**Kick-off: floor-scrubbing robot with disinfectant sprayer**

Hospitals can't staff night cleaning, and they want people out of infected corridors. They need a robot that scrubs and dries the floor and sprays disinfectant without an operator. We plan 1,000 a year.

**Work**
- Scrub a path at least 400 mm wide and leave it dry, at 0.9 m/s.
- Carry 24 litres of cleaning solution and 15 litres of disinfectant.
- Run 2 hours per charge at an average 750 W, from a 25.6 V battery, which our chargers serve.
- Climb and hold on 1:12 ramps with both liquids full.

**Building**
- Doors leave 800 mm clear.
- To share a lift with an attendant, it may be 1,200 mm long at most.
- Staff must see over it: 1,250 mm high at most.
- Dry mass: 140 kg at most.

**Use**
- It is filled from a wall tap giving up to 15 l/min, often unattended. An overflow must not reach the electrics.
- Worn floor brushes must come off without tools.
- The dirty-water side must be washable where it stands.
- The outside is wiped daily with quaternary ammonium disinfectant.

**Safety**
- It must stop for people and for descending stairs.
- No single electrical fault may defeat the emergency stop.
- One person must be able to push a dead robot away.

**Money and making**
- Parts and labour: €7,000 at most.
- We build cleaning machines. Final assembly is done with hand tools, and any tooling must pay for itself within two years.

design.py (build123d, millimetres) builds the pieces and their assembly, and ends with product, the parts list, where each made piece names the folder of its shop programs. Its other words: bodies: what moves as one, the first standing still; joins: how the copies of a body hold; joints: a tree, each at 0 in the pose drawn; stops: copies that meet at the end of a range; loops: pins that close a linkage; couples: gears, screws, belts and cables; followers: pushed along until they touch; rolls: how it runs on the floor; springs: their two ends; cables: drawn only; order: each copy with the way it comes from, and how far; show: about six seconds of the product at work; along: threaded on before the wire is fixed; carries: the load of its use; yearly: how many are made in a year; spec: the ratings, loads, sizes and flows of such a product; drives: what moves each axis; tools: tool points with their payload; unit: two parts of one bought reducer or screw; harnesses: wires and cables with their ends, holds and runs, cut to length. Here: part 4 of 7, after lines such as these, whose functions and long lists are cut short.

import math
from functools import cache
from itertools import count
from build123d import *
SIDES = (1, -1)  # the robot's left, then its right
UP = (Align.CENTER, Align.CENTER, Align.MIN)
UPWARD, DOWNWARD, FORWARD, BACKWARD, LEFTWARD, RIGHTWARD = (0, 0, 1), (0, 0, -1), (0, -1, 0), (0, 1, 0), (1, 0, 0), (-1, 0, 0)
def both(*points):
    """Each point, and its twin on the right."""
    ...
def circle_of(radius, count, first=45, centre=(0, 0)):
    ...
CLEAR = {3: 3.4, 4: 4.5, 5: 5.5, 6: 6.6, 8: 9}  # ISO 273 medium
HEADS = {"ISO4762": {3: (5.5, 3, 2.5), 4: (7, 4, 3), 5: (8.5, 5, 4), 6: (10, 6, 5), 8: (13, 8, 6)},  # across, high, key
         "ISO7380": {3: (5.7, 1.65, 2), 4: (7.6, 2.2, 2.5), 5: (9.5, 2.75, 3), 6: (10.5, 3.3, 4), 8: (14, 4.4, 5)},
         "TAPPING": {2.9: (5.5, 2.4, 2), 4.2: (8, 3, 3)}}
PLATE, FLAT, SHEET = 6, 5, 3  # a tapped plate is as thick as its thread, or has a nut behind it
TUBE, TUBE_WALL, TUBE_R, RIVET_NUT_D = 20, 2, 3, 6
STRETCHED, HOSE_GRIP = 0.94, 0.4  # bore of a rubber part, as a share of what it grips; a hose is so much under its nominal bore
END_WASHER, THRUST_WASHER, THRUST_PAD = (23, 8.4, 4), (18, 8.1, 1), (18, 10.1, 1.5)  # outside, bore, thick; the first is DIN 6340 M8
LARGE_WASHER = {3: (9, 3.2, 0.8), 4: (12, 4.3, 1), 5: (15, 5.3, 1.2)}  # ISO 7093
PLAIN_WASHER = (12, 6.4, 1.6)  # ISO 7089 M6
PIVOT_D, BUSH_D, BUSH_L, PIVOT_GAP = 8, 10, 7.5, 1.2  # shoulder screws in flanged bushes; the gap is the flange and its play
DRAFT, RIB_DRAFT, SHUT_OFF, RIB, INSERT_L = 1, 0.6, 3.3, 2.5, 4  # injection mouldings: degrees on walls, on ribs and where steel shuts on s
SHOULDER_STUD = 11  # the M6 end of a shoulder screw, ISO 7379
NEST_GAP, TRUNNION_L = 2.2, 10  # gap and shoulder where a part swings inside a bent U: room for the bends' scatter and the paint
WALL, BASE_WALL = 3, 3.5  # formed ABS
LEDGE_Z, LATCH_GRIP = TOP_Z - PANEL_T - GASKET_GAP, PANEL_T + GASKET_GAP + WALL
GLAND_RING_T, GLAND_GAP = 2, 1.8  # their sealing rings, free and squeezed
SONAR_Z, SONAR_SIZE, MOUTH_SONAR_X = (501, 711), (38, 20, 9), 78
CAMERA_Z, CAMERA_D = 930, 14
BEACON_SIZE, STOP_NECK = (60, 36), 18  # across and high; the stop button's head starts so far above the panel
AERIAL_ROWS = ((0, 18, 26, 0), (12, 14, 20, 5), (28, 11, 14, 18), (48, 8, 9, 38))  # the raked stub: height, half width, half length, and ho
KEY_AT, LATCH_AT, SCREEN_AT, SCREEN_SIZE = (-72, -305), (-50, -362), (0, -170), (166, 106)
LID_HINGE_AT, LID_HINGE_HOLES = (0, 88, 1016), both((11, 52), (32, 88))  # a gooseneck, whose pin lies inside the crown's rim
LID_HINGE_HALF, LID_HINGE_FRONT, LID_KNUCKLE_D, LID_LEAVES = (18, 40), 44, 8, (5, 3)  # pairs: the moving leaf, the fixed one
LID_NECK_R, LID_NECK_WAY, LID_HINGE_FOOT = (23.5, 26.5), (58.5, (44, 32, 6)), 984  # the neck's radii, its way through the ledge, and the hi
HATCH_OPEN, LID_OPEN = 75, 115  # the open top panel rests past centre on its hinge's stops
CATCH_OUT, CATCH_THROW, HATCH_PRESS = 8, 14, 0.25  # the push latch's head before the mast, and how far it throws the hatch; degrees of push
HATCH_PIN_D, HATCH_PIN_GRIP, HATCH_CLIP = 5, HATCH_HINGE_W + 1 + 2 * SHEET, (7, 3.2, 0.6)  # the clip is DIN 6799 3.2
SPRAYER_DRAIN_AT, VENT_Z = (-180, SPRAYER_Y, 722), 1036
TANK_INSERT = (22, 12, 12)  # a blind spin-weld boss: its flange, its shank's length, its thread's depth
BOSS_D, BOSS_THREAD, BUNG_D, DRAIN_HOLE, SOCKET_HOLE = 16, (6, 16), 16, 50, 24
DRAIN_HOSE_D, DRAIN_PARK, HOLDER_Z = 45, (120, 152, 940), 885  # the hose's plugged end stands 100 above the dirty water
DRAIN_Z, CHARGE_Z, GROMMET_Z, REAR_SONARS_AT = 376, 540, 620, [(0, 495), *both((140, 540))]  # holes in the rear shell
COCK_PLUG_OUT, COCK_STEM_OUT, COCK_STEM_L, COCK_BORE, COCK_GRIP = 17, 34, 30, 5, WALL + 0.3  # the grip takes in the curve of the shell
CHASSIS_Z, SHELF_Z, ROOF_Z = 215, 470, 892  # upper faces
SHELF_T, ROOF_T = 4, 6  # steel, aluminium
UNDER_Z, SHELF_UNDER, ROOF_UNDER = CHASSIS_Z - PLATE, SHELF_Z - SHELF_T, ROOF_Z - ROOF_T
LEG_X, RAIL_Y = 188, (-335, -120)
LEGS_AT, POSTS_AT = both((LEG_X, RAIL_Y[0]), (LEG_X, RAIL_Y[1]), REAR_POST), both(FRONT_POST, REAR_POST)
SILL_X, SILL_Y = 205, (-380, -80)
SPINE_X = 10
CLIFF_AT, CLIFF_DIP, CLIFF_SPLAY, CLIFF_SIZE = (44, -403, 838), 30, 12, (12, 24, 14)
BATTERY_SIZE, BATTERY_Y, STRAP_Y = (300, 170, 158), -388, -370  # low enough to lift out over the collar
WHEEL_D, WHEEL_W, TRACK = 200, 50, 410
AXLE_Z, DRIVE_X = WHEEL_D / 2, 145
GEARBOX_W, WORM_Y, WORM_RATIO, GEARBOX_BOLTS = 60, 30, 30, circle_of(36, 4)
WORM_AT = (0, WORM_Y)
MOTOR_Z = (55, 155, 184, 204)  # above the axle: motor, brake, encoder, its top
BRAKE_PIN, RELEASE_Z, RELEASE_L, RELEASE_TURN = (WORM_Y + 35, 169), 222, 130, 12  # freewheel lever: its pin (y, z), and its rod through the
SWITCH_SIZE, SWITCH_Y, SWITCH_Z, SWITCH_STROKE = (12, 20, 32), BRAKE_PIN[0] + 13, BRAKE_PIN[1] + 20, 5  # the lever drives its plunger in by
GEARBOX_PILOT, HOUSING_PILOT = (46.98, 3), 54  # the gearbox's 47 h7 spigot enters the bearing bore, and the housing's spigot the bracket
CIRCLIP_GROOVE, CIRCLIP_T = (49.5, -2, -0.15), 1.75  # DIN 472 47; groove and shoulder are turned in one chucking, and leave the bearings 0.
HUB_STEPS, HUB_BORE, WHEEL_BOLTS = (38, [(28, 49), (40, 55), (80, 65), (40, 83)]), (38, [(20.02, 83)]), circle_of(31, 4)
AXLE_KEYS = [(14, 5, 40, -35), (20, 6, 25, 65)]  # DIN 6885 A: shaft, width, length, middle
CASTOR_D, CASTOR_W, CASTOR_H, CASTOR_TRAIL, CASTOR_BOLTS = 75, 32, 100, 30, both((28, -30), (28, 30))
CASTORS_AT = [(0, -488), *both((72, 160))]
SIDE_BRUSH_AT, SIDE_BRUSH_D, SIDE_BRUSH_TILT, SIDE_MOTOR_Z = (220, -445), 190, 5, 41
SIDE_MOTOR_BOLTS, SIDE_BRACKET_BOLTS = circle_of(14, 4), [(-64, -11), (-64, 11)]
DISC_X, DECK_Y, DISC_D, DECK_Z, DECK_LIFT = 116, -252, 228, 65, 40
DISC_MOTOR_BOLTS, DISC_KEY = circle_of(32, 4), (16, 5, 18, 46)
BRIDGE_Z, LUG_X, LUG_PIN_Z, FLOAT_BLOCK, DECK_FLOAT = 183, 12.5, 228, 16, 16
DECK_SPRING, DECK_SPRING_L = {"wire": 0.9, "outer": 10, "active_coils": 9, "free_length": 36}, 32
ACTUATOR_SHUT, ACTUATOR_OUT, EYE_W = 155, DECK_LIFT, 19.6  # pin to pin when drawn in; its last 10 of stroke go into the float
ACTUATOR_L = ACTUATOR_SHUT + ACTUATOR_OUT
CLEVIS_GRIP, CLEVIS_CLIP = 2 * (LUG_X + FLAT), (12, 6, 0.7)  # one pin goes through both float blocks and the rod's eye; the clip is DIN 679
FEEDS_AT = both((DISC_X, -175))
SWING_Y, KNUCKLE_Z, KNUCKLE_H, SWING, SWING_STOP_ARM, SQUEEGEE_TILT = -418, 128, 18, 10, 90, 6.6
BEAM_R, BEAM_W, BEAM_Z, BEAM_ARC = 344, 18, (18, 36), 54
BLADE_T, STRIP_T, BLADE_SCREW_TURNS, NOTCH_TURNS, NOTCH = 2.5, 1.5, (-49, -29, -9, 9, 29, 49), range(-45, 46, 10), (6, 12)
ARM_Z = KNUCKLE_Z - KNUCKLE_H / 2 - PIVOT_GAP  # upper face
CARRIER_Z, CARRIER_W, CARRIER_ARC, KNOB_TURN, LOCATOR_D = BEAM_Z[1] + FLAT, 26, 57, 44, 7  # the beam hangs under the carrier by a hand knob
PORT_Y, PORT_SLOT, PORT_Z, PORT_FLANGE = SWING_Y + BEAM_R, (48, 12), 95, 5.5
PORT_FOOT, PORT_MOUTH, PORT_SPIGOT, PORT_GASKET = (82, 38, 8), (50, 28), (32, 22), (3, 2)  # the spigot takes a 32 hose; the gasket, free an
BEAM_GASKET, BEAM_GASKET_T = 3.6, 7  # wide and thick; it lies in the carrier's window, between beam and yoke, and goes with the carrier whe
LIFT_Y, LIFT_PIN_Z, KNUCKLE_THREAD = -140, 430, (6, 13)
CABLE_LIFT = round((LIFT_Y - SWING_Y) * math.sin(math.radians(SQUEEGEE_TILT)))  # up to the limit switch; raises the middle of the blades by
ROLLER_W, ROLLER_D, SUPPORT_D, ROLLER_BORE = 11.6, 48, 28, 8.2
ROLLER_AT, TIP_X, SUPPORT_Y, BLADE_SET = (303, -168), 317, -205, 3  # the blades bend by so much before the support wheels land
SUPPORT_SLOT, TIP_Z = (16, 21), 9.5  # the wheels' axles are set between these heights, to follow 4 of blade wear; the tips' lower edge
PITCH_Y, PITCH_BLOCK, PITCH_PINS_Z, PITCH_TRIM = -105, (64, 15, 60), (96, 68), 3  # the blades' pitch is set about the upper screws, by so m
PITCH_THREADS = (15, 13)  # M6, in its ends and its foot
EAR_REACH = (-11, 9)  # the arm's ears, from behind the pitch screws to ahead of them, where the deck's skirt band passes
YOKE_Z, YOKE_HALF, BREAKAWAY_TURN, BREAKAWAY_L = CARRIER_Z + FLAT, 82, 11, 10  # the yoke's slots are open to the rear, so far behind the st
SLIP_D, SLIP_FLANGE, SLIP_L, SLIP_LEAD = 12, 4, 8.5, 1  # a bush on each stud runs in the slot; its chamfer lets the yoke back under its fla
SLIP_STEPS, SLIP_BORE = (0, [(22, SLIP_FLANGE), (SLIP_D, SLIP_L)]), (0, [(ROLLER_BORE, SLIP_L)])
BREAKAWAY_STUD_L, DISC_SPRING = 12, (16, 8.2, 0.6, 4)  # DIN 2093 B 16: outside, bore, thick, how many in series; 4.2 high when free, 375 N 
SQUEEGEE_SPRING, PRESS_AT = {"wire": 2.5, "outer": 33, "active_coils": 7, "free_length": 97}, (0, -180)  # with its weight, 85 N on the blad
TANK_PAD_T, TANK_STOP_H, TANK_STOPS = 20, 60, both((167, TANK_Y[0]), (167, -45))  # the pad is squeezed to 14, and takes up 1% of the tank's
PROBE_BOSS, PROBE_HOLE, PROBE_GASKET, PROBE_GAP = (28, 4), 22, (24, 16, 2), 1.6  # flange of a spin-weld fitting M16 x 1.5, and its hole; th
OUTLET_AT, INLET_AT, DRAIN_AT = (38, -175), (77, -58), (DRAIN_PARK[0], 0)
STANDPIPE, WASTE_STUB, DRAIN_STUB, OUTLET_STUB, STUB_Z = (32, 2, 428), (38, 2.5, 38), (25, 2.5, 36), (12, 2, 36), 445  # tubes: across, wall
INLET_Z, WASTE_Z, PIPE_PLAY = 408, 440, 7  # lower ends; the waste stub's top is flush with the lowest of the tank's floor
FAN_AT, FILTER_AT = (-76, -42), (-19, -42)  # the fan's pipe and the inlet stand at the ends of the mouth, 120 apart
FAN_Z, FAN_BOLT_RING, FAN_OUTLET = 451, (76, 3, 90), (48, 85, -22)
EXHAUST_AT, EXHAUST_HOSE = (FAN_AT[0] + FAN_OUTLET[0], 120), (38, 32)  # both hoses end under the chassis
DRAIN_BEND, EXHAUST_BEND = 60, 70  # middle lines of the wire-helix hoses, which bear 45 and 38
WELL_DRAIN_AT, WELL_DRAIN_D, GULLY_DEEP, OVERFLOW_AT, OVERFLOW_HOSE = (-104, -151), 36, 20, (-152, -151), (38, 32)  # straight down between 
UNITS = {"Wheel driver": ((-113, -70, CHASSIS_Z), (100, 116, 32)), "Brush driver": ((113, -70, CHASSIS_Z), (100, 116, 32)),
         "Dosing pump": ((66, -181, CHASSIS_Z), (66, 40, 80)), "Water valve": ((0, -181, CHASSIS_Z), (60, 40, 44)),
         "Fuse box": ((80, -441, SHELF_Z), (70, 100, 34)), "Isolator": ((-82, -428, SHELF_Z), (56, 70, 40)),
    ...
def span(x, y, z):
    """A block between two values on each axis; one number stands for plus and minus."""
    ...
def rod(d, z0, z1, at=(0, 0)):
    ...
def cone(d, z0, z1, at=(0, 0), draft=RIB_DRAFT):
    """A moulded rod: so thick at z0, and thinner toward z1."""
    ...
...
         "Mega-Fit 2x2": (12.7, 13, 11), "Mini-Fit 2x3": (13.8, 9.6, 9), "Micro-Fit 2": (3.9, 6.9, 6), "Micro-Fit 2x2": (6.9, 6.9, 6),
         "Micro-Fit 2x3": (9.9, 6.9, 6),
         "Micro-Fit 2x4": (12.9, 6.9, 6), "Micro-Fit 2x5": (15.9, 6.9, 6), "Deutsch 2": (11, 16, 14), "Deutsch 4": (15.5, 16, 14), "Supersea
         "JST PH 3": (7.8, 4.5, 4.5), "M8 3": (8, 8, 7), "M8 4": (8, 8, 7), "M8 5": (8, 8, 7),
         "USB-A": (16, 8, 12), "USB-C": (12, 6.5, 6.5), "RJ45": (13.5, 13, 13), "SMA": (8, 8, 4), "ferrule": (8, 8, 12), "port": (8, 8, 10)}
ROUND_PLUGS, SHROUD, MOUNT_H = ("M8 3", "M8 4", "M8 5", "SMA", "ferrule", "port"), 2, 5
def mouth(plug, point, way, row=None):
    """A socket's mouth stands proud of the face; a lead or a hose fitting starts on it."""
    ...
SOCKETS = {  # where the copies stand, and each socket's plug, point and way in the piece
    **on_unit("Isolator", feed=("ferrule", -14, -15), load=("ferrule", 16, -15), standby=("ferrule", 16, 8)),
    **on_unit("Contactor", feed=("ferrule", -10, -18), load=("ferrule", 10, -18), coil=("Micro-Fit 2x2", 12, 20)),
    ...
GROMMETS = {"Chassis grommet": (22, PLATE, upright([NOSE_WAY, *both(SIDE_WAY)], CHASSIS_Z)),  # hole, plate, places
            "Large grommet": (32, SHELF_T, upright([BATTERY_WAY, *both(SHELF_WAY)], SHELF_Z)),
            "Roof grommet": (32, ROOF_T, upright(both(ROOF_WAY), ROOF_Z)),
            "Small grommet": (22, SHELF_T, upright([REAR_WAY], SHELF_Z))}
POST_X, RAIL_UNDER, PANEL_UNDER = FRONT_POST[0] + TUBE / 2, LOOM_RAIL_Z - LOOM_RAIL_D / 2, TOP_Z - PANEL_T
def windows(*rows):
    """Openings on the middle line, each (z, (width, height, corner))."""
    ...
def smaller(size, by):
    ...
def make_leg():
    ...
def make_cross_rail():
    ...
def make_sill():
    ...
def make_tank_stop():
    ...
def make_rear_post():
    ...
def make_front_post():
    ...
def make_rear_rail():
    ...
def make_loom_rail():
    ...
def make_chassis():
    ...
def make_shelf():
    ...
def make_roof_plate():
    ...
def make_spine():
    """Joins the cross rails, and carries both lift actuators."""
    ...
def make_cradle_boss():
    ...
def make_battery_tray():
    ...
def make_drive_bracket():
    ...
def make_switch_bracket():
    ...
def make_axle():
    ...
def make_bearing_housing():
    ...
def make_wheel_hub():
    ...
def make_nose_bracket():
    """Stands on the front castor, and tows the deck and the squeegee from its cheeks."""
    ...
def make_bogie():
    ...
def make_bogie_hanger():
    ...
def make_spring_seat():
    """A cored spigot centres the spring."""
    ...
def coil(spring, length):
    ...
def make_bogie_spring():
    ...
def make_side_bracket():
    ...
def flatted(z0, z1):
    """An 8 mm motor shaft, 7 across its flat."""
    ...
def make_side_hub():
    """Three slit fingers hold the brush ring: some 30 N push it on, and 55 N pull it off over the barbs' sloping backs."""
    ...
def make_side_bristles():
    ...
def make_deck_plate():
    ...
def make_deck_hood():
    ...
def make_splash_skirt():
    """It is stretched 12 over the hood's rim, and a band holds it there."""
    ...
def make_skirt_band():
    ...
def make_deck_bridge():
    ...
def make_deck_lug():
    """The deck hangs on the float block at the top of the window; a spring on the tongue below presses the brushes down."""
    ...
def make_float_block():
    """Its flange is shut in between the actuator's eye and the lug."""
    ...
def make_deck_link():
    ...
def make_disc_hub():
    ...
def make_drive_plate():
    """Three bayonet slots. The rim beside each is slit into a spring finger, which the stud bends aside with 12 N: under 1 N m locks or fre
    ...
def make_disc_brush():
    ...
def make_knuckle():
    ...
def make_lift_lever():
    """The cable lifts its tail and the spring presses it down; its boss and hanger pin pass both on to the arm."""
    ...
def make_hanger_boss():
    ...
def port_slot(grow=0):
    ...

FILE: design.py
def make_squeegee_arm():
    """Its two ears clamp the pitch block; the lower screws run in slots."""
    (pivot, clamp), top, ear, flat = PITCH_PINS_Z, ARM_Z - FLAT / 2, (PITCH_BLOCK[0] + FLAT) / 2, PITCH_BLOCK[0] / 2 - 2 * FLAT
    with BuildPart() as arm:
        add(folded(facing(PITCH_Y), [(-ear, clamp - 11), (-ear, top), (ear, top), (ear, clamp - 11)], FLAT, EAR_REACH))
        fillet(arm.edges().filter_by(Axis.X).group_by(Axis.Z)[0], 8)
        with BuildSketch(Plane((0, SWING_Y, ARM_Z))):  # slim where it passes through the deck bridge; this neck twists, so the blades follow a cross-fall
            Polygon((0, -15), (15, -15), (15, 55), (36, 76), (36, 102), (15, 135), (15, 215), (flat, 280), (flat, PITCH_Y - SWING_Y), (0, PITCH_Y - SWING_Y), align=None)
            mirror(about=Plane.YZ)
            SlotArc(Edge.make_circle(SWING_STOP_ARM, start_angle=90 - SWING, end_angle=90 + SWING), PIVOT_D + 0.3, mode=Mode.SUBTRACT)
        extrude(amount=-FLAT)
        with BuildSketch(Plane.YZ):
            with Locations((PITCH_Y, clamp)):
                SlotCenterToCenter(2 * (pivot - clamp) * math.tan(math.radians(PITCH_TRIM)), CLEAR[6])
        extrude(amount=2 * ear, both=True, mode=Mode.SUBTRACT)
        cut(rod(BUSH_D, 100, 120, (0, SWING_Y)))
        holes(upright(SPRING_EYES, ARM_Z), 2.5, 10)
        holes(at("Pitch screw")[:2], CLEAR[6], 10)
    return arm.part


def make_pitch_block():
    with BuildPart() as block:
        with Locations((0, PITCH_Y, YOKE_Z)):
            Box(*PITCH_BLOCK, align=UP)
        for places, deep in zip((PITCH_HOLES, YOKE_HOLES), PITCH_THREADS):
            tapped(places, 6, deep)
    return block.part


def make_squeegee_yoke():
    """Tows the carrier by friction alone, in slots that are open to the rear: 450 N in the middle, or some 100 N on a snagged tip, pull it out unharmed."""
    (x, y), half, front = on_beam(BREAKAWAY_TURN), SLIP_D / 2 + 0.2, PITCH_Y - 9
    rear = y + BREAKAWAY_L
    with BuildPart() as yoke:
        with BuildSketch(Plane.XY.offset(YOKE_Z)):
            add(plan([(40, front), (YOKE_HALF, y - 16), (YOKE_HALF, rear), (52, rear), (44, PORT_Y + PORT_FOOT[1] / 2)], 4))
            with Locations(*both((x, rear))):
                SlotCenterToCenter(2 * BREAKAWAY_L, 2 * half, rotation=90, mode=Mode.SUBTRACT)
                Polygon((0, -14), (half + 2.5, 0), (-half - 2.5, 0), align=None, mode=Mode.SUBTRACT)  # a flared mouth
        extrude(amount=-FLAT)
        extrude(port_slot(), 60, mode=Mode.SUBTRACT)
        holes(at("Port screw"), 5)
        holes(at("Yoke screw"), CLEAR[6])
    return yoke.part


def make_slip_bush():
    return stepped(SLIP_STEPS, SLIP_BORE, SLIP_LEAD)


def curved(radius, thickness, z):
    """A strip along the squeegee's arc, from this inner radius."""
    with BuildPart() as strip:
        with BuildSketch(Plane((0, SWING_Y, 0), Vector(BACKWARD).rotate(Axis.Z, -BEAM_ARC), Vector(LEFTWARD).rotate(Axis.Z, -BEAM_ARC))):
            with Locations((radius, z[0])):
                Rectangle(thickness, z[1] - z[0], align=Align.MIN)
        revolve(axis=Axis((0, SWING_Y, 0), UPWARD), revolution_arc=2 * BEAM_ARC)
        holes(at("Blade screw")[:6], 4 if thickness == BEAM_W else CLEAR[4])
    return strip.part


def make_squeegee_carrier():
    with BuildPart() as carrier:
        with BuildSketch(Plane((0, SWING_Y, BEAM_Z[1]))):
            Circle(BEAM_R + CARRIER_W / 2)
            Circle(BEAM_R - CARRIER_W / 2, mode=Mode.SUBTRACT)
            Polygon((0, 0), *[Vector(0, 3 * BEAM_R).rotate(Axis.Z, -s * CARRIER_ARC) for s in SIDES], align=None, mode=Mode.INTERSECT)
            with Locations((0, BEAM_R)):
                RectangleRounded(PORT_SLOT[0] + 22, PORT_SLOT[1] + 30, 3)
        extrude(amount=FLAT)
        extrude(port_slot(BEAM_GASKET), 60, mode=Mode.SUBTRACT)
        holes(at("Tip screw"), 5)
        holes(BREAKAWAY_STUDS, 6)
        holes(KNOBS, CLEAR[6])
    return carrier.part

def make_squeegee_beam():
    """With the squeegee raised and both knobs out, it drops off the tips of the carrier's screws and slides out sideways along its own arc, blades and all."""
    with BuildPart() as beam:
        add(curved(BEAM_R - BEAM_W / 2, BEAM_W, BEAM_Z))
        extrude(port_slot(), 60, mode=Mode.SUBTRACT)
        holes(BREAKAWAY_STUDS + at("Tip screw")[:2], LOCATOR_D)
        holes(KNOBS, 6)
    return beam.part


FRONT_BLADE = (BEAM_R - BEAM_W / 2 - BLADE_T, BLADE_T, (0, BEAM_Z[1]))
REAR_BLADE = (BEAM_R + BEAM_W / 2, BLADE_T, (0, BEAM_Z[1]))
FRONT_STRIP = (BEAM_R - BLADE_STACK, STRIP_T, BEAM_Z)
REAR_STRIP = (BEAM_R + BLADE_STACK - STRIP_T, STRIP_T, BEAM_Z)


def make_front_blade():
    with BuildPart() as blade:
        add(curved(*FRONT_BLADE))
        cut(*[Pos(*on_beam(turn)) * Rot(0, 0, -turn) * span(NOTCH[0] / 2, 20, NOTCH[1]) for turn in NOTCH_TURNS])  # let water and air in
    return blade.part


def make_rear_blade():
    return curved(*REAR_BLADE)


def make_front_strip():
    return curved(*FRONT_STRIP)


def make_rear_strip():
    return curved(*REAR_STRIP)


def make_left_tip():
    top, x = CARRIER_Z + SHEET / 2, TIP_X - SHEET / 2
    with BuildPart() as tip:
        add(folded(facing(-156), [(250, top), (x, top), (x, TIP_Z)], SHEET, (0, 82)))
        with BuildSketch():  # cut back in front: raised and swung aside, it lets a dropped disc brush out behind the side brush
            Polygon((256, -202), (281, -238), (292, -238), (303, -218), (330, -218), (330, -156), (288, -156), align=None)
        extrude(amount=50, mode=Mode.INTERSECT)
        fillet(tip.edges().filter_by(Axis.X).group_by(Axis.Z)[0], 10)
        holes(at("Tip screw"), CLEAR[5])
        holes(ROLLERS[:1], 6, 5)
        extrude(Plane.YZ.offset(TIP_X) * slotted((SUPPORT_Y, sum(SUPPORT_SLOT) / 2, (SUPPORT_SLOT[1] - SUPPORT_SLOT[0] + 6.4, 6.4), 90)), -SHEET, mode=Mode.SUBTRACT)
    return tip.part


def make_right_tip():
    return mirror(make_left_tip(), Plane.YZ)


def roller_steps(d):
    return (0, [(d, ROLLER_W)]), (0, [(ROLLER_BORE, ROLLER_W)])


def make_wall_roller():
    return stepped(*roller_steps(ROLLER_D))


def make_support_wheel():
    return stepped(*roller_steps(SUPPORT_D))


def port_duct(wall):
    """From the slot to the hose's spigot."""
    (d, long), foot = PORT_SPIGOT, YOKE_Z + PORT_GASKET[1]
    bore = d - 2 * RIB
    with BuildPart() as duct:
        for z, size in ((foot, PORT_MOUTH), (PORT_Z - long, (bore + 1, bore + 0.3))):
            with BuildSketch(Plane((0, PORT_Y, z))):
                SlotOverall(*(v + 2 * wall for v in size))
        loft()
        add(cone(bore + 2 * wall + 0.2, PORT_Z - long, PORT_Z, (0, PORT_Y), 0.8))
    return duct.part


def make_suction_port():
    with BuildPart() as port:
        add([tapered(oblong(*PORT_FOOT, (0, PORT_Y)), YOKE_Z + PORT_GASKET[1], YOKE_Z + PORT_FLANGE), port_duct(RIB)])
        chamfer(port.edges().sort_by(Axis.Z)[-1], 1)
        cut(port_duct(0), *[place * cone(CLEAR[5] + 0.1, 0, -PORT_FLANGE, draft=DRAFT) for place in at("Port screw")])
    return port.part


def make_port_gasket():
    with BuildPart() as gasket:
        extrude(Plane((0, PORT_Y, YOKE_Z)) * windows((0, smaller(PORT_FOOT, 1))), PORT_GASKET[0])
        extrude(port_slot(), 60, mode=Mode.SUBTRACT)
        holes(at("Port screw"), CLEAR[5])
    return gasket.part


def make_beam_gasket():
    with BuildPart() as gasket:
        extrude(port_slot(BEAM_GASKET), BEAM_GASKET_T)
        extrude(port_slot(), BEAM_GASKET_T, mode=Mode.SUBTRACT)
    return gasket.part


# ======== Bought parts

def hexagon(flats, z0, z1):
    return Solid.extrude(Face(Wire.make_polygon([(*p, z0) for p in circle_of(flats / math.sqrt(3), 6, 0)])), (0, 0, z1 - z0))


@cache
def screw(standard, d, length):
    across_head, high, key = HEADS[standard][d]
    r, crown = across_head / 2, {"ISO4762": (0.9, 0.9), "ISO7380": (0.3, 0.62), "TAPPING": (0.55, 0.7)}[standard]
    with BuildPart() as body:
        add(revolved((0, -length), (0.38 * d, -length), (d / 2, 0.12 * d - length), (d / 2, 0), (r, 0), (r, high * crown[0]), (r * crown[1], high), (0, high)))
        cut(hexagon(key, 0.4 * high, high))
    return body.part


def shoulder_screw(length):
    """ISO 7379, 8 on M6; the shoulder's end bears at z = 0."""
    with BuildPart() as body:
        add([rod(6, -SHOULDER_STUD, 0), rod(PIVOT_D - 0.04, 0, length), rod(13, length, length + 5.5)])
        chamfer(body.edges().group_by(Axis.Z)[0] + body.edges().group_by(Axis.Z)[-1], 0.5)
        cut(hexagon(4, length + 2, length + 6))
    return body.part


def nut(d, flats, high):
    with BuildPart() as body:
        add(hexagon(flats, 0, high))
        cut(rod(d, 0, high))
    return body.part


def standoff(d, flats, length, stud):
    with BuildPart() as body:
        add([hexagon(flats, 0, length), rod(d, -stud, 0)])
        cut(rod(d, length - min(2.4 * d, length - 2), length))
    return body.part


def heat_set_insert(d):
    return revolved((d / 2, 0), (d / 2 + 0.5, 0), (d / 2 + 0.5, -INSERT_L), (d / 2, -INSERT_L))


def make_bush():
    play = PIVOT_GAP - 1
    return revolved((PIVOT_D / 2, play), (7.5, play), (7.5, PIVOT_GAP), (BUSH_D / 2, PIVOT_GAP), (BUSH_D / 2, play + BUSH_L), (PIVOT_D / 2, play + BUSH_L))


def make_tube_nut():
    with BuildPart() as body:
        with BuildSketch():
            RectangleRounded(*smaller((TUBE, TUBE, TUBE_R + 1), TUBE_WALL))
            Circle(4, mode=Mode.SUBTRACT)
        extrude(amount=-18)
    return body.part


def make_rivet_nut():
    r = RIVET_NUT_D / 2
    return revolved((2, 0), (r, 0), (r, -TUBE_WALL), (r + 1, -TUBE_WALL), (r + 1, -TUBE_WALL - 1), (r, -TUBE_WALL - 1), (r, -9), (2, -9))


def grooved_pin(d, head, grip, clip):
    """Its head bears at z = 0."""
    _, groove, thick = clip
    with BuildPart() as pin:
        add(stepped((-2, [(head, 0), (d, grip + 3)])))
        cut(Pos(0, 0, grip + 0.5) * sleeve(head, groove, thick + 0.05))
    return pin.part


def e_clip(outside, groove, thick):
    with BuildPart() as clip:
        add(sleeve(outside, groove, thick))
        cut(span((0, outside), 0.4 * groove, (0, thick)))
    return clip.part


def make_hatch_pin():
    return grooved_pin(HATCH_PIN_D, 8, HATCH_PIN_GRIP, HATCH_CLIP)


def make_hatch_clip():
    return e_clip(*HATCH_CLIP)


def make_clevis_pin():
    return grooved_pin(PIVOT_D, 12, CLEVIS_GRIP, CLEVIS_CLIP)


def make_clevis_clip():
    return e_clip(*CLEVIS_CLIP)


def make_circlip():
    with BuildPart() as clip:
        with BuildSketch():
            Circle(CIRCLIP_GROOVE[0] / 2)
            with Locations((1, 0)):
                Circle(21.3, mode=Mode.SUBTRACT)
            with Locations((19.5, 6.5), (19.5, -6.5)):  # eyes for the pliers
                Circle(2.8)
                Circle(1.25, mode=Mode.SUBTRACT)
            with Locations((24, 0)):
                Rectangle(16, 8, mode=Mode.SUBTRACT)
        extrude(amount=CIRCLIP_T)
    return clip.part


def make_wheel():
    inner = TRACK / 2 - WHEEL_W / 2 - DRIVE_X
    outer, r = inner + WHEEL_W, WHEEL_D / 2
    with BuildPart() as wheel:
        add(revolved((20, 65), (76, 65), (80, inner), (r, inner), (r, outer), (80, outer), (76, 73), (20, 73)))
        fillet(wheel.edges().filter_by(GeomType.CIRCLE).group_by(SortBy.RADIUS)[-1], 8)
        holes(upright(WHEEL_BOLTS, 73), CLEAR[6])
    return wheel.part


GEARBOX_HOLES = [aim((s * GEARBOX_W / 2, y, z), (s, 0, 0)) for s in SIDES for y, z in GEARBOX_BOLTS]


def make_gearbox():
    half = GEARBOX_W / 2
    with BuildPart() as case:
        add(span(half, (-40, WORM_Y + 30), (-40, MOTOR_Z[0])))
        fillet(case.edges().filter_by(Axis.X).sort_by(Axis((0, 0, 0), (0, 1, 1)))[:3], 12)
        add([aim((s * half, 0, 0), (s, 0, 0)) * sleeve(GEARBOX_PILOT[0], 41, GEARBOX_PILOT[1]) for s in SIDES])
        cut(cross_rod(25.1, -half, half), cross_rod(48, -10.2, 10.2), rod(18, -26, MOTOR_Z[0], WORM_AT))
        holes(GEARBOX_HOLES, 6, 12)
    return case.part


def make_worm_wheel():
    middle = -PLATE - GEARBOX_W / 2
    with BuildPart() as wheel:
        add([rod(25, middle - GEARBOX_W / 2, middle + GEARBOX_W / 2), rod(43, middle - 10, middle + 10)])
        cut(rod(14, -80, 0), keyway(*AXLE_KEYS[0]))
    return wheel.part


def make_wheel_rotor():
    """The motor's rotor, with the worm on its shaft."""
    with BuildPart() as rotor:
        add([rod(16, -25, 25, WORM_AT), rod(8, 25, MOTOR_Z[3] - 5, WORM_AT), rod(32, MOTOR_Z[0] + 12, MOTOR_Z[1] - 12, WORM_AT)])
    return rotor.part


def make_wheel_stator():
    with BuildPart() as stator:
        add(span(30, (WORM_Y - 30, WORM_Y + 30), MOTOR_Z[:2]))
        chamfer(stator.edges().filter_by(Axis.Z), 6)
        cut(rod(8.1, *MOTOR_Z[:2], WORM_AT), rod(33, MOTOR_Z[0] + 11.8, MOTOR_Z[1] - 11.8, WORM_AT))
    return stator.part


def make_wheel_brake():
    y, z = BRAKE_PIN
    with BuildPart() as brake:
        add([rod(56, *MOTOR_Z[1:3], WORM_AT), cross_rod(4, -10, 10, y, z), *[span((s * 6.1, s * 10), (y - 15, y + 5), (z - 6, z + 6)) for s in SIDES]])
        cut(rod(8.1, *MOTOR_Z[1:3], WORM_AT))
    return brake.part


def make_brake_lever():
    """The brake's hand release: pushed down, its cam goes over centre and holds the brake open, and its switch cuts the drives."""
    y, z = BRAKE_PIN
    with BuildPart() as lever:
        add([cross_rod(10, -6, 6, y, z), span(6, (y - 4, y + 4), (z, RELEASE_Z + 7))])
        cut(cross_rod(4.1, -6, 6, y, z))
        holes(on_wall([(0, RELEASE_Z)], y - 4), 6)
    return lever.part


PLUNGER = aim((0, SWITCH_Y, SWITCH_Z), BACKWARD)


def make_release_switch():
    wide, deep, high = SWITCH_SIZE
    with BuildPart() as switch:
        add(span(wide / 2, (SWITCH_Y, SWITCH_Y + deep), (SWITCH_Z - high / 2, SWITCH_Z + high / 2)))
        fillet(switch.edges().filter_by(Axis.X), 2)
        cut(PLUNGER * rod(5.1, 0, 2), PLUNGER * rod(7.2, 2, 4 + SWITCH_STROKE))
        holes(SWITCH_HOLES, 3.2)
    return switch.part


def make_switch_plunger():
    with BuildPart() as plunger:
        add([rod(5, BRAKE_PIN[0] + 4 - SWITCH_Y, 2), rod(7, 2, 4)])
        fillet(plunger.edges().sort_by(Axis.Z)[0], 2)
    return PLUNGER * plunger.part


def make_release_knob():
    with BuildPart() as knob:
        Sphere(12.5)
        split(bisect_by=Plane.XY.offset(-10))
        cut(rod(6, -10, 1))
    return knob.part


def make_squeegee_knob():
    with BuildPart() as knob:
        add([rod(6, -16, 0), rod(12, 0, 8), rod(25, 8, 16)])
        cut(*[rod(7, 8, 16, point) for point in circle_of(14, 7)])
    return knob.part


def make_breakaway_washers():
    outer, bore, t, count = DISC_SPRING
    high = (BREAKAWAY_STUD_L - FLAT - SLIP_FLANGE) / count
    disc = revolved((bore / 2, high - t), (bore / 2 + 0.5, high - t), (outer / 2 - 0.5, 0), (outer / 2, 0), (outer / 2, t), (outer / 2 - 0.5, t), (bore / 2 + 0.5, high),
                    (bore / 2, high))
    with BuildPart() as stack:
        with Locations(*[Pos(0, 0, (k + k % 2) * high) * Rot(180 * k, 0, 0) for k in range(count)]):
            add(disc)
    return stack.part


def make_tank_insert():
    d, long, deep = TANK_INSERT
    return revolved((2.5, SHEET), (d / 2, SHEET), (d / 2, 0), (BUNG_D / 2, 0), (BUNG_D / 2, -long), (0, -long), (0, SHEET - deep), (2.5, SHEET - deep))


def make_wheel_encoder():
    with BuildPart() as encoder:
        add(rod(44, *MOTOR_Z[2:], WORM_AT))
        fillet(encoder.edges().sort_by(Axis.Z)[-1], 3)
        cut(rod(8.1, MOTOR_Z[2], MOTOR_Z[3] - 4, WORM_AT))
    return encoder.part


CASTOR_AXLE = (CASTOR_TRAIL, CASTOR_D / 2 - CASTOR_H)  # y, z under its plate


def make_castor_plate():
    with BuildPart() as plate:
        with BuildSketch():
            RectangleRounded(72, 76, 6)
        extrude(amount=-2.5)
        add([rod(46, -2.5, -7), rod(10, -7, -14.2), rod(16, -14.2, -17)])  # ball race and king pin
        holes(upright(CASTOR_BOLTS, 0), CLEAR[6])
    return plate.part


def make_castor_fork():
    with BuildPart() as fork:
        with BuildSketch(Plane.YZ) as side:
            Polygon((-25, -11), (-25, -20), (CASTOR_TRAIL - 4, CASTOR_AXLE[1] - 11), (CASTOR_TRAIL + 14, CASTOR_AXLE[1] - 8), (25, -11), align=None)
            fillet(side.vertices().sort_by(Axis.Y)[:2], 8)
        extrude(amount=CASTOR_W / 2 + 5, both=True)
        cut(span(CASTOR_W / 2 + 2, 60, (-14, -90)))
        add([rod(50, -7.2, -11), cross_rod(10, -25, 25, *CASTOR_AXLE)])
        cut(rod(10.2, 0, -15))
    return fork.part


def make_castor_wheel():
    with BuildPart() as wheel:
        add(cross_rod(CASTOR_D, -CASTOR_W / 2, CASTOR_W / 2, *CASTOR_AXLE))
        fillet(wheel.edges().filter_by(GeomType.CIRCLE), 4)
        add(cross_rod(18, -CASTOR_W / 2 - 1.8, CASTOR_W / 2 + 1.8, *CASTOR_AXLE))
        cut(cross_rod(10.2, -CASTOR_W, CASTOR_W, *CASTOR_AXLE))
    return wheel.part


def make_side_motor():
    z = SIDE_MOTOR_Z
    with BuildPart() as motor:
        add([rod(18, z - 2.5, z), rod(36, z, z + 40), rod(35, z + 40, z + 97)])
        cut(rod(8.1, z - 3, z + 20), rod(14, z + 9.9, z + 14.1))
        holes(hanging(SIDE_MOTOR_BOLTS, z), 3, 7)
    return motor.part


def make_side_shaft():
    z = SIDE_MOTOR_Z
    with BuildPart() as shaft:
        add([flatted(z - 20, z + 19), rod(13, z + 10, z + 14)])
        cut(rod(4, z - 20, z - 10))
    return shaft.part


def make_disc_motor():
    z = DECK_Z
    with BuildPart() as motor:
        add([rod(23.8, z - 3, z), rod(80, z, z + 70), rod(76, z + 70, z + 195)])
        fillet(motor.edges().sort_by(Axis.Z)[-1], 6)
        cut(rod(20.1, z - 4, z + 40), rod(42, z + 29.9, z + 40.1))
        holes(hanging(DISC_MOTOR_BOLTS, z), 6, 13)
    return motor.part


def make_disc_shaft():
    with BuildPart() as shaft:
        add([rod(16, 35, 58), rod(20, 58, DECK_Z + 30), rod(40, DECK_Z + 30, DECK_Z + 40)])
        cut(key_body(*DISC_KEY), rod(8, 35, 51))
    return shaft.part


def make_actuator():
    with BuildPart() as body:
        add(span((-58, 18), 20, (-48, -22)))
        fillet(body.edges().filter_by(Axis.Z), 16)
        add([cross_rod(20, -EYE_W / 2, EYE_W / 2), span(EYE_W / 2, 10, (-22, 0)), rod(30, -46, 17 - ACTUATOR_SHUT), rod(38, -46, -106, (-38, 0))])
        cut(cross_rod(PIVOT_D + 0.1, -20, 20), rod(18.1, -200, -100), rod(24, -24, 25 - ACTUATOR_SHUT))
    return body.part


def make_actuator_rod():
    nut_z = 25 - ACTUATOR_SHUT + 50 - ACTUATOR_OUT
    with BuildPart() as body:
        add([rod(18, -ACTUATOR_L + 4, nut_z), rod(23.8, nut_z, nut_z + 56), cross_rod(20, -EYE_W / 2, EYE_W / 2, 0, -ACTUATOR_L)])
        cut(cross_rod(PIVOT_D + 0.1, -20, 20, 0, -ACTUATOR_L))
    return body.part


def make_battery():
    with BuildPart() as pack:
        Box(*BATTERY_SIZE, align=UP)
        fillet(pack.edges(), 6)
        add(span((50, 90), (-BATTERY_SIZE[1] / 2 - 14, 0), (60, 130)))  # cover of the main fuse
    return pack.part


def wired(name, body):
    """The copies of a bought unit, with its sockets, terminals and hose ports."""
    with BuildPart() as fitted:
        add(body)
        for plug, *place in (socket for socket in SOCKETS[name][1].values() if socket[0] in PLUGS):
            wide, thick, deep = PLUGS[plug]
            for rim, sunk, mode in ((1.4, deep + 1, Mode.ADD), (0.2, SHROUD - 0.2, Mode.SUBTRACT)):
                with BuildSketch(mouth(plug, *place)):
                    Circle(wide / 2 + rim) if plug in ROUND_PLUGS else Rectangle(wide + 2 * rim, thick + 2 * rim)
                extrude(amount=-sunk, mode=mode)
    return [place * fitted.part for place in SOCKETS[name][0]]


def grommets(name):
    d, t, places = GROMMETS[name]
    r = d / 2
    grommet = revolved((r - 1.2, 0.5), (r - 0.5, 1.2), (r + 2.5, 1.2), (r + 2.5, 0), (r, 0), (r, -t), (r + 2.5, -t), (r + 2.5, -t - 1.2), (r - 0.5, -t - 1.2),
                       (r - 1.2, -t - 0.5))
    return [place * grommet for place in places]


def make_tie_mount():
    with BuildPart() as mount:
        Box(19, 19, 1.5, align=UP)
        Box(9, 7, MOUNT_H, align=UP)
        cut(span(2.6, 5, (1.5, MOUNT_H - 1.4)))
    return mount.part


def flanged_case(size):
    """A bought unit's case on its flange."""
    x, y, high = size
    with BuildPart() as case:
        with BuildSketch():
            RectangleRounded(x, y, 4)
        extrude(amount=SHEET)
        with BuildSketch():
            RectangleRounded(*((x - 20, y) if x > y else (x, y - 20)), 4)
        extrude(amount=high)
        chamfer(case.edges().group_by(Axis.Z)[-1], 1)
        holes(flange_holes(size), CLEAR[4])
    return case.part


def unit(name, *fittings):
    with BuildPart() as case:
        add([flanged_case(UNITS[name][1]), *fittings])
    return wired(name, case.part)


def fins(name, count, length, middle=0):
    """Cooling ribs on a unit's lid."""
    high = UNITS[name][1][2]
    return [span((x - 1, x + 1), (middle - length / 2, middle + length / 2), (high, high + 6)) for x in range(3 - 3 * count, 3 * count, 6)]


def make_fan():
    with BuildPart() as fan:
        add(revolved((20, 0), (62, 0), (65, -3), (65, -45), (42, -52), (42, -105), (0, -105), (0, -30), (20, -30)))
        with BuildSketch():
            with PolarLocations(70, *FAN_BOLT_RING[1:]):
                SlotOverall(28, 16)
        extrude(amount=-SHEET)
        outlet = aim(FAN_OUTLET, BACKWARD)  # tangential, for a 32 hose
        add(outlet * rod(EXHAUST_HOSE[1], -FAN_OUTLET[1], 0))
        cut(rod(110, -30, -14), outlet * rod(EXHAUST_HOSE[1] - 3, -FAN_OUTLET[1], 0))
        holes(upright(circle_of(*FAN_BOLT_RING), 0), CLEAR[4])
    return fan.part


def make_fan_mount():
    high = SHELF_UNDER - FAN_Z
    return revolved((2, 0), (7.5, 0), (7.5, high), (2, high), (2, high + SHELF_T), (0, high + SHELF_T), (0, 6.5), (2, 6.5))


def make_fan_cuff():
    bore = STRETCHED * STANDPIPE[0] / 2
    return revolved((bore, -10), (20.3, -10), (20.3, 0), (23, 0), (23, 3), (19, 3), (19, 10), (17, 10), (bore, 7))


def hose_clip(d):
    with BuildPart() as clip:
        add([rod(d + 1, 0, 9), cross_rod(9, -10, 10, d / 2 + 4, 4.5)])
        cut(rod(d - 0.6, 0, 9))
    return clip.part


EXHAUST_START = Vector(*FAN_AT, FAN_Z) + Vector(FAN_OUTLET) - Vector(0, 18)


def make_exhaust_hose():
    return bent_round([EXHAUST_START, (*EXHAUST_AT, EXHAUST_START.Z), (*EXHAUST_AT, UNDER_Z - 25)], EXHAUST_BEND, EXHAUST_HOSE[0], EXHAUST_HOSE[1] - HOSE_GRIP)


def make_overflow_hose():
    return Pos(*OVERFLOW_AT, UNDER_Z - 25) * sleeve(*OVERFLOW_HOSE, ROOF_Z + 20 - UNDER_Z + 25)


def make_outlet_elbow():
    with BuildPart() as elbow:
        add([rod(18, -16, 15), facing(20, -8) * rod(14, 0, 20)])
        cut(rod(OUTLET_STUB[0] - 0.08, 0, 15), rod(8, -12, 0), facing(20, -8) * rod(COCK_BORE, 0, 20))
    return elbow.part


def cock_plug(play=0):
    """Along z, with the collar that keeps it in."""
    return rod(10 + 2 * play, -6 - play, 12) + rod(13 + 2 * play, 4 - play, 6 + play)


def make_cock_body():
    stem = aim((0, 0, COCK_STEM_OUT), FORWARD)
    with BuildPart() as body:
        add([rod(BUNG_D, -20, 0), hexagon(22, 0, 4), rod(21, 4, COCK_STEM_OUT + 9), stem * rod(OUTLET_STUB[0], 0, COCK_STEM_L)])
        cut(rod(COCK_BORE, -20, COCK_STEM_OUT), stem * rod(8, -4, COCK_STEM_L), COCK.inverse() * COCK_PLUG * cock_plug(0.02))
    return body.part


def make_cock_plug():
    """Its handle points away from the shell when it is open."""
    with BuildPart() as plug:
        add([COCK.inverse() * COCK_PLUG * cock_plug(), span(3.5, (11.5, 19), (COCK_PLUG_OUT - 8, COCK_PLUG_OUT + 28))])
        cut(rod(COCK_BORE, 0, COCK_STEM_OUT))
    return plug.part


def gland(d, cable):
    r = d / 2
    with BuildPart() as body:
        add([rod(d, -WALL, 9), hexagon(d + 4, -8, -WALL), revolved((0, -8), (r + 1, -8), (r + 1, -15), (r - 2, -18), (0, -18))])
        cut(rod(cable, -18, 0), rod(0.7 * d, -8, 9))
    return body.part


def gland_ring(d, _):
    return Pos(0, 0, GLAND_GAP - GLAND_RING_T) * sleeve(d + 5, d, GLAND_RING_T)


def gland_nut(d, _):
    return Pos(0, 0, GLAND_GAP) * nut(d, d + 5, 5)


def make_strainer():
    return revolved((5.96, 15), (9, 15), (9, 0), (15, -3), (15, -30), (4, -34), (4, -40), (2.5, -40), (2.5, 0), (5.96, 0))


def make_feed_fitting():
    with BuildPart() as fitting:
        add([rod(8, -7, 0), hexagon(13, 0, 16)])
        cut(rod(5, -7, 16))
    return fitting.part


def make_nozzle():
    with BuildPart() as nozzle:
        add([rod(13.2, -16, 0), hexagon(19, 0, 8), rod(12, 8, 20)])  # G1/4
        cut(rod(5, -16, 18), span(7, 0.6, (16, 20)))
    return nozzle.part


def make_probe_boss():
    (d, high), r = PROBE_BOSS, PROBE_HOLE / 2
    return revolved((BUNG_D / 2, high), (d / 2, high), (d / 2, 0), (r, 0), (r, -10), (BUNG_D / 2, -10))


def make_level_probe():
    with BuildPart() as probe:
        add([hexagon(19, 2, 10), rod(PROBE_GASKET[0], 0, 2), rod(BUNG_D, -15, 0), rod(8, -360, -15)])
    return probe.part


def make_vent_valve():
    return revolved((0, 5), (9, 5), (12, 3), (12, 0), (8.5, 0), (8.5, -5.5), (9.3, -5.5), (7.5, -9), (0, -9))


def make_drain_hose():
    x, y, _ = DRAIN_PARK
    return bent_round([(*DRAIN_AT, WASTE_Z + 22), (*DRAIN_AT, DRAIN_Z), (x, 232, DRAIN_Z), (x, y, 660), DRAIN_PARK], DRAIN_BEND, DRAIN_HOSE_D,
                      WASTE_STUB[0] - HOSE_GRIP)


def make_hose_plug():
    """Its wing screw swells the rubber in the hose's end."""
    with BuildPart() as plug:
        add([rod(WASTE_STUB[0] + 1.2, -25, 0), rod(DRAIN_HOSE_D + 2, 0, 4), span(18, 2, (4, 22))])
    return plug.part


def lidar_base(d, high):
    with BuildPart() as base:
        add(revolved((0, 0), (d / 2, 0), (d / 2, high - 2), (d / 2 - 2, high), (0, high)))
        holes(hanging(both((16, 0)), 0), 3, 9)
    return base.part


def lidar_head(d, z0, z1):
    return revolved((0, z0), (d / 2 - 2, z0), (d / 2, z1 - 3), (d / 2 - 3, z1), (0, z1))


def sensor(flange, nose, deep, screws, shift=0):
    """A sensor on a flange, looking along z."""
    with BuildPart() as body:
        extrude(windows((shift, (*flange, 3))), SHEET)
        extrude(windows((0, nose)), deep)
        chamfer(body.edges().group_by(Axis.Z)[-1], 0.8)
        holes(upright(both(screws), SHEET), CLEAR[3])
    return body.part


def make_sonar():
    return sensor((58, 20), smaller(SONAR_SIZE, 1.5), 25, (24, 0))


def make_rear_sonar():
    return wall_fitting(0, 12)


def make_forward_cliff_sensor():
    with BuildPart() as body:
        Box(*CLIFF_SIZE)
        holes(upright([(0, -4), (0, 4)], CLIFF_SIZE[2] / 2), 6, 0.5)  # sender and receiver
        holes(cliff_holes(1), 3.2)
    return body.part


def make_depth_camera():
    with BuildPart() as camera:
        add(sensor((50, 38), (90, 25, 10), 25, (20, 20), 7))
        holes(upright([(-30, 0), (-8, 0), (20, 0), (34, 0)], 25), 9, 1)  # lenses and projector
    return camera.part


def make_camera():
    with BuildPart() as camera:
        add(sensor((42, 26), (24, 24, 3), 12, (16, 0)))
        add(rod(CAMERA_D - 1.5, 12, 27))
    return camera.part


def panel_fitting(*head):
    """A 16 mm panel fitting with this half section above the panel."""
    return revolved((0, -24), (8, -24), (8, 0), *head)


def make_beacon():
    d, high = BEACON_SIZE
    with BuildPart() as lamp:
        add(panel_fitting((d / 2, 0), (d / 2 - 1, high), (0, high)))
        fillet(lamp.edges().sort_by(Axis.Z)[-1], 19)
    return lamp.part


def make_stop_button():
    return panel_fitting((11, 0), *[(r, STOP_NECK + z) for r, z in ((11, 0), (15, 1), (15, 8), (11, 12), (0, 12))])


def make_aerial():
    with BuildPart() as stub:
        for z, half_width, half_length, back in AERIAL_ROWS:
            with BuildSketch(Plane((0, back, z))):
                Ellipse(half_width, half_length)
        loft()
        fillet(stub.faces().sort_by(Axis.Z)[-1].edges(), 2.5)
        add(rod(16, -24, 0))
    return stub.part


def make_latch_housing():
    return revolved((5.05, -14.9), (8, -14.9), (8, 0), (10, 0), (9.5, 3), (6.6, 3), (6.6, 1), (5.05, 1))


def make_latch_plug():
    with BuildPart() as plug:
        add([rod(10, -LATCH_GRIP, 3), rod(13, 1.05, 3), span(3, 3, (-LATCH_GRIP - 1.8, 0))])
        cut(span(1, 7, (1.8, 3)), rod(4, -20, -7))
    return plug.part


def make_latch_cam():
    """Reaches under the crown's ledge; its bent wing draws the panel down."""
    with BuildPart() as cam:
        with BuildSketch(Plane.XY.offset(-LATCH_GRIP)):
            SlotCenterPoint((0, -12), (0, 0), 14)
            Rectangle(6.05, 6.05, mode=Mode.SUBTRACT)
        extrude(amount=-2)
        with BuildSketch(facing(-15, -LATCH_GRIP)):
            Polygon((0, 0), (-5, 0), (-16, -3.5), (-16, -5.5), (-5, -2), (0, -2), align=None)
        extrude(amount=16)
    return cam.part


def make_push_latch():
    with BuildPart() as body:
        add([rod(12, -45, 0), hexagon(15, 0, 3)])
        cut(rod(7.1, -3, 3), rod(9.1, -8 - CATCH_THROW, -3))
    return body.part


def make_push_plunger():
    with BuildPart() as plunger:
        add([rod(10, CATCH_OUT - 3, CATCH_OUT), rod(7, -3 - CATCH_THROW, CATCH_OUT), rod(9, -6 - CATCH_THROW, -3 - CATCH_THROW)])
    return plunger.part


def make_screen():
    with BuildPart() as screen:
        extrude(windows((0, smaller((*SCREEN_SIZE, 3), -7))), 1.5)
        extrude(windows((0, smaller((*SCREEN_SIZE, 4), 0.3))), -14)
    return screen.part


def make_fixed_leaf():
    """Two cheeks on a foot, which carry the pin."""
    (_, y, z), (inner, outer), r = LID_HINGE_AT, LID_HINGE_HALF, LID_KNUCKLE_D / 2
    with BuildPart() as leaf:
        add(span(outer, (y - 9, y + 9), (LID_HINGE_FOOT, LID_HINGE_FOOT + LID_LEAVES[1])))
        for x in ((-inner - 7, -inner - 0.2), (inner + 0.2, inner + 7)):
            add([span(x, (y - r, y + r), (LID_HINGE_FOOT, z)), cross_rod(LID_KNUCKLE_D, *x, y, z)])
        add(cross_rod(4, -inner - 7, inner + 7, y, z))
        holes(at("Hinge screw")[2:], CLEAR[4])
    return leaf.part


def make_moving_leaf():
    """A tapped pad under the top panel, on a neck that curls under the crown's rim."""
    (_, y, z), half, (inner, outer) = LID_HINGE_AT, LID_HINGE_HALF[0], LID_NECK_R
    with BuildPart() as leaf:
        add(cross_rod(2 * outer, -half, half, y, z))
        cut(cross_rod(2 * inner, -half, half, y, z), span(half, (0, y), (PANEL_UNDER, z)))
        split(bisect_by=Plane.XY.offset(z), keep=Keep.BOTTOM)
        add([span(half, (y, y + inner + 1), (z - 3, z)), cross_rod(LID_KNUCKLE_D, -half, half, y, z),
             span(half, (LID_HINGE_FRONT, y - inner + 2), (PANEL_UNDER - LID_LEAVES[0], PANEL_UNDER))])
        with Locations(Pos(LID_HINGE_AT) * Rot(LID_OPEN, 0, 0)):  # its tail meets the cheeks when the panel is open
            add([span(half, (0, 7), (-5, -2.5)), span(half + 7, (LID_KNUCKLE_D / 2 + 0.05, 7), (-7, -2.5))])
        cut(cross_rod(4.05, -half, half, y, z))
        holes(at("Hinge screw")[:2], 4)
    return leaf.part


def wall_fitting(bore, deep):
    """A flanged part that snaps into a 24 mm hole in the rear shell."""
    return revolved((bore / 2, 3), (15, 3), (15, 0), (12, 0), (12, -WALL - 0.8), (12.7, -WALL - 0.8), (11, -deep), (bore / 2, -deep))


def make_charge_socket():
    with BuildPart() as socket:
        add([wall_fitting(18, 22), rod(20, -26, -14), rod(16, -14, -6)])
        cut(*[rod(3, -12, -6, point) for point in circle_of(5, 4)])  # sunk female contacts
    return socket.part


def make_socket_cap():
    return revolved((0, -5), (10, -5), (10, 3), (16, 3), (16, 5), (14, 7), (0, 7))


def put(piece, places):
    return [place * piece for place in places]


def screws(name):
    *size, places = SCREWS[name]
    return put(screw(*size), places)

def washers(size, *names):
    return put(sleeve(*size), within(at(*names), [Pos(0, 0, -size[2])]))


def along(z):
    return within(AXLES, [Pos(0, 0, z)])


if __name__ == "__main__":
    drain = aim(SPRAYER_DRAIN_AT, RIGHTWARD)
    assembly = Compound(children=[
        HERE * make_chassis(),  # Chassis-1
        *put(make_sill(), [aim((s * SILL_X, SILL_Y[0], UNDER_Z - TUBE / 2), BACKWARD) for s in SIDES]),  # Sill
        *put(make_leg(), upright(LEGS_AT, CHASSIS_Z)),  # Leg
        *put(make_cross_rail(), [aim((TUBE / 2 - LEG_X, y, SHELF_UNDER - TUBE / 2), LEFTWARD) for y in RAIL_Y]),  # Cross rail
        HERE * make_rear_rail(),  # Rear rail-1
        HERE * make_loom_rail(),  # Loom rail-1
        HERE * make_spine(),  # Spine-1
        HERE * make_battery_tray(),  # Battery tray-1
        HERE * make_shelf(),  # Shelf-1
        *put(make_front_post(), upright(POSTS_AT[:2], SHELF_Z)),  # Front post
        *put(make_rear_post(), upright(POSTS_AT[2:], SHELF_Z)),  # Rear post
        *put(make_cradle_boss(), within(at("Cradle screw"), [Pos(0, 0, -PLATE)])),  # Cradle boss
        *put(make_tank_stop(), upright(TANK_STOPS, SHELF_Z)),  # Tank stop
        HERE * make_roof_plate(),  # Roof plate-1
        *put(make_tube_nut(), upright(LEGS_AT[:4], SHELF_UNDER) + upright(POSTS_AT, ROOF_UNDER)),  # Tube nut
        *put(make_rivet_nut(), within(at("Panel screw"), [Pos(0, 0, -SHEET)])),  # Rivet nut

        *put(make_drive_bracket(), [HERE, TURNED]),  # Drive bracket
        *put(make_gearbox(), GEARBOXES),  # Wheel gearbox
        *put(make_worm_wheel(), AXLES),  # Worm wheel
        *put(make_wheel_rotor(), GEARBOXES),  # Wheel rotor
        *put(make_wheel_stator(), GEARBOXES),  # Wheel stator
        *put(make_wheel_brake(), GEARBOXES),  # Wheel brake
        *put(make_brake_lever(), GEARBOXES),  # Brake lever
        *put(stepped((0, [(6, RELEASE_L)])), RELEASE_RODS),  # Release rod
        *put(nut(6, 10, 5.2), within(RELEASE_RODS, [Pos(0, 0, 8)])),  # Release nut
        *put(make_release_knob(), within(RELEASE_RODS, [Pos(0, 0, RELEASE_L)])),  # Release knob
        *put(make_switch_bracket(), GEARBOXES),  # Switch bracket
        *put(make_release_switch(), GEARBOXES),  # Release switch
        *put(make_switch_plunger(), GEARBOXES),  # Switch plunger
        *put(make_wheel_encoder(), GEARBOXES),  # Wheel encoder
        *put(make_axle(), AXLES),  # Axle
        *put(key_body(*AXLE_KEYS[0]), AXLES),  # Gearbox key
        *put(key_body(*AXLE_KEYS[1]), AXLES),  # Wheel key
        *put(sleeve(28.6, 20, 14), BEARINGS),  # Bearing inner ring
        *put(sleeve(47, 28.7, 14), BEARINGS),  # Bearing outer ring
        *put(make_bearing_housing(), AXLES),  # Bearing housing
        *put(make_circlip(), along(CIRCLIP_GROOVE[1])),  # Bearing circlip
        *put(sleeve(40.3, 28, 7), along(39)),  # Lip seal
        *put(make_wheel_hub(), AXLES),  # Wheel hub
        *put(make_wheel(), AXLES),  # Wheel
        *washers(END_WASHER, "Axle screw", "Disc hub screw"),  # End washer

        HERE * make_nose_bracket(),  # Nose bracket-1
        HERE * make_bogie_hanger(),  # Bogie hanger-1
        HERE * make_bogie(),  # Bogie-1
        *put(make_spring_seat(), SPRING_SEATS),  # Spring seat
        *washers(LARGE_WASHER[5], "Seat screw"),  # Seat washer
        *put(make_bogie_spring(), upright(CASTORS_AT[1:], SPRING_Z[0])),  # Bogie spring
        *put(make_castor_plate(), CASTORS),  # Castor plate
        *put(make_castor_fork(), CASTORS),  # Castor fork
        *put(make_castor_wheel(), CASTORS),  # Castor wheel
        *put(make_bush(), BUSHES),  # Pivot bush
        *put(shoulder_screw(8), PIVOTS),  # Pivot screw
        *put(shoulder_screw(TRUNNION_L), TRUNNIONS),  # Trunnion screw

        *put(make_side_bracket(), SIDE_BRACKETS),  # Side bracket
        *wired("Side motor", make_side_motor()),  # Side motor
        *put(make_side_shaft(), SIDE_BRUSHES),  # Side shaft
        *put(make_side_hub(), SIDE_BRUSHES),  # Side hub
        *put(make_side_bristles(), SIDE_BRUSHES),  # Side brush

        HERE * make_deck_plate(),  # Deck plate-1
        HERE * make_deck_bridge(),  # Deck bridge-1
        *put(make_deck_lug(), LUGS),  # Deck lug
        *put(make_float_block(), LUGS),  # Float block
        *put(coil(DECK_SPRING, DECK_SPRING_L), [Pos(foot) for foot, _ in DECK_SPRING_ENDS]),  # Deck spring
        HERE * make_deck_hood(),  # Deck hood-1
        *washers(LARGE_WASHER[3], "Hood screw"),  # Hood washer
        HERE * make_splash_skirt(),  # Splash skirt-1
        HERE * make_skirt_band(),  # Skirt band-1
        *put(make_deck_link(), LINKS),  # Deck link
        *wired("Disc motor", make_disc_motor()),  # Disc motor
        *put(make_disc_shaft(), DISCS),  # Disc shaft
        *put(key_body(*DISC_KEY), DISCS),  # Disc key
        *put(make_disc_hub(), DISCS),  # Disc hub
        *put(make_drive_plate(), DRIVE_PLATES),  # Drive plate
        *put(make_disc_brush(), DISCS),  # Disc brush
        *put(make_feed_fitting(), upright(FEEDS_AT, DECK_Z)),  # Feed fitting
        *put(nut(8, 13, 4), hanging(FEEDS_AT, DECK_Z - SHEET)),  # Feed nut
        *wired("Lift actuator", make_actuator()),  # Lift actuator
        *put(make_actuator_rod(), [ACTUATORS[0], ACTUATORS[1] * Pos(0, 0, ACTUATOR_OUT - CABLE_LIFT)]),  # Actuator rod
        aim((SPINE_X + PLATE, LIFT_Y, LIFT_PIN_Z), LEFTWARD) * nut(8, 13, 6.8),  # Actuator nut-1
        aim((SPINE_X, DECK_Y, LUG_PIN_Z + ACTUATOR_L), RIGHTWARD) * shoulder_screw(20),  # Actuator pin-1
        aim((-CLEVIS_GRIP / 2, DECK_Y, LUG_PIN_Z), LEFTWARD) * make_clevis_pin(),  # Clevis pin-1
        Plane((CLEVIS_GRIP / 2 + 0.5, DECK_Y, LUG_PIN_Z), DOWNWARD, LEFTWARD).location * make_clevis_clip(),  # Clevis clip-1

        HERE * make_knuckle(),  # Knuckle-1
        HERE * make_lift_lever(),  # Lift lever-1
        Pos(SWING_STOP.position) * make_hanger_boss(),  # Hanger boss-1
        SWING_STOP * shoulder_screw(8),  # Hanger pin-1
        SWING_STOP * Pos(0, 0, 8 - THRUST_WASHER[2]) * sleeve(*THRUST_WASHER),  # Thrust washer-1
        *put(sleeve(*THRUST_PAD), [SWING_STOP, SWING_PIVOT * Pos(0, 0, 8 - THRUST_PAD[2])]),  # Thrust pad
        Pos(*PRESS_AT, PRESS_Z[0]) * coil(SQUEEGEE_SPRING, PRESS_Z[1] - PRESS_Z[0]),  # Squeegee spring-1
        HERE * make_squeegee_arm(),  # Squeegee arm-1
        HERE * make_pitch_block(),  # Pitch block-1
        *washers(PLAIN_WASHER, "Pitch screw"),  # Pitch washer
        HERE * make_squeegee_yoke(),  # Squeegee yoke-1
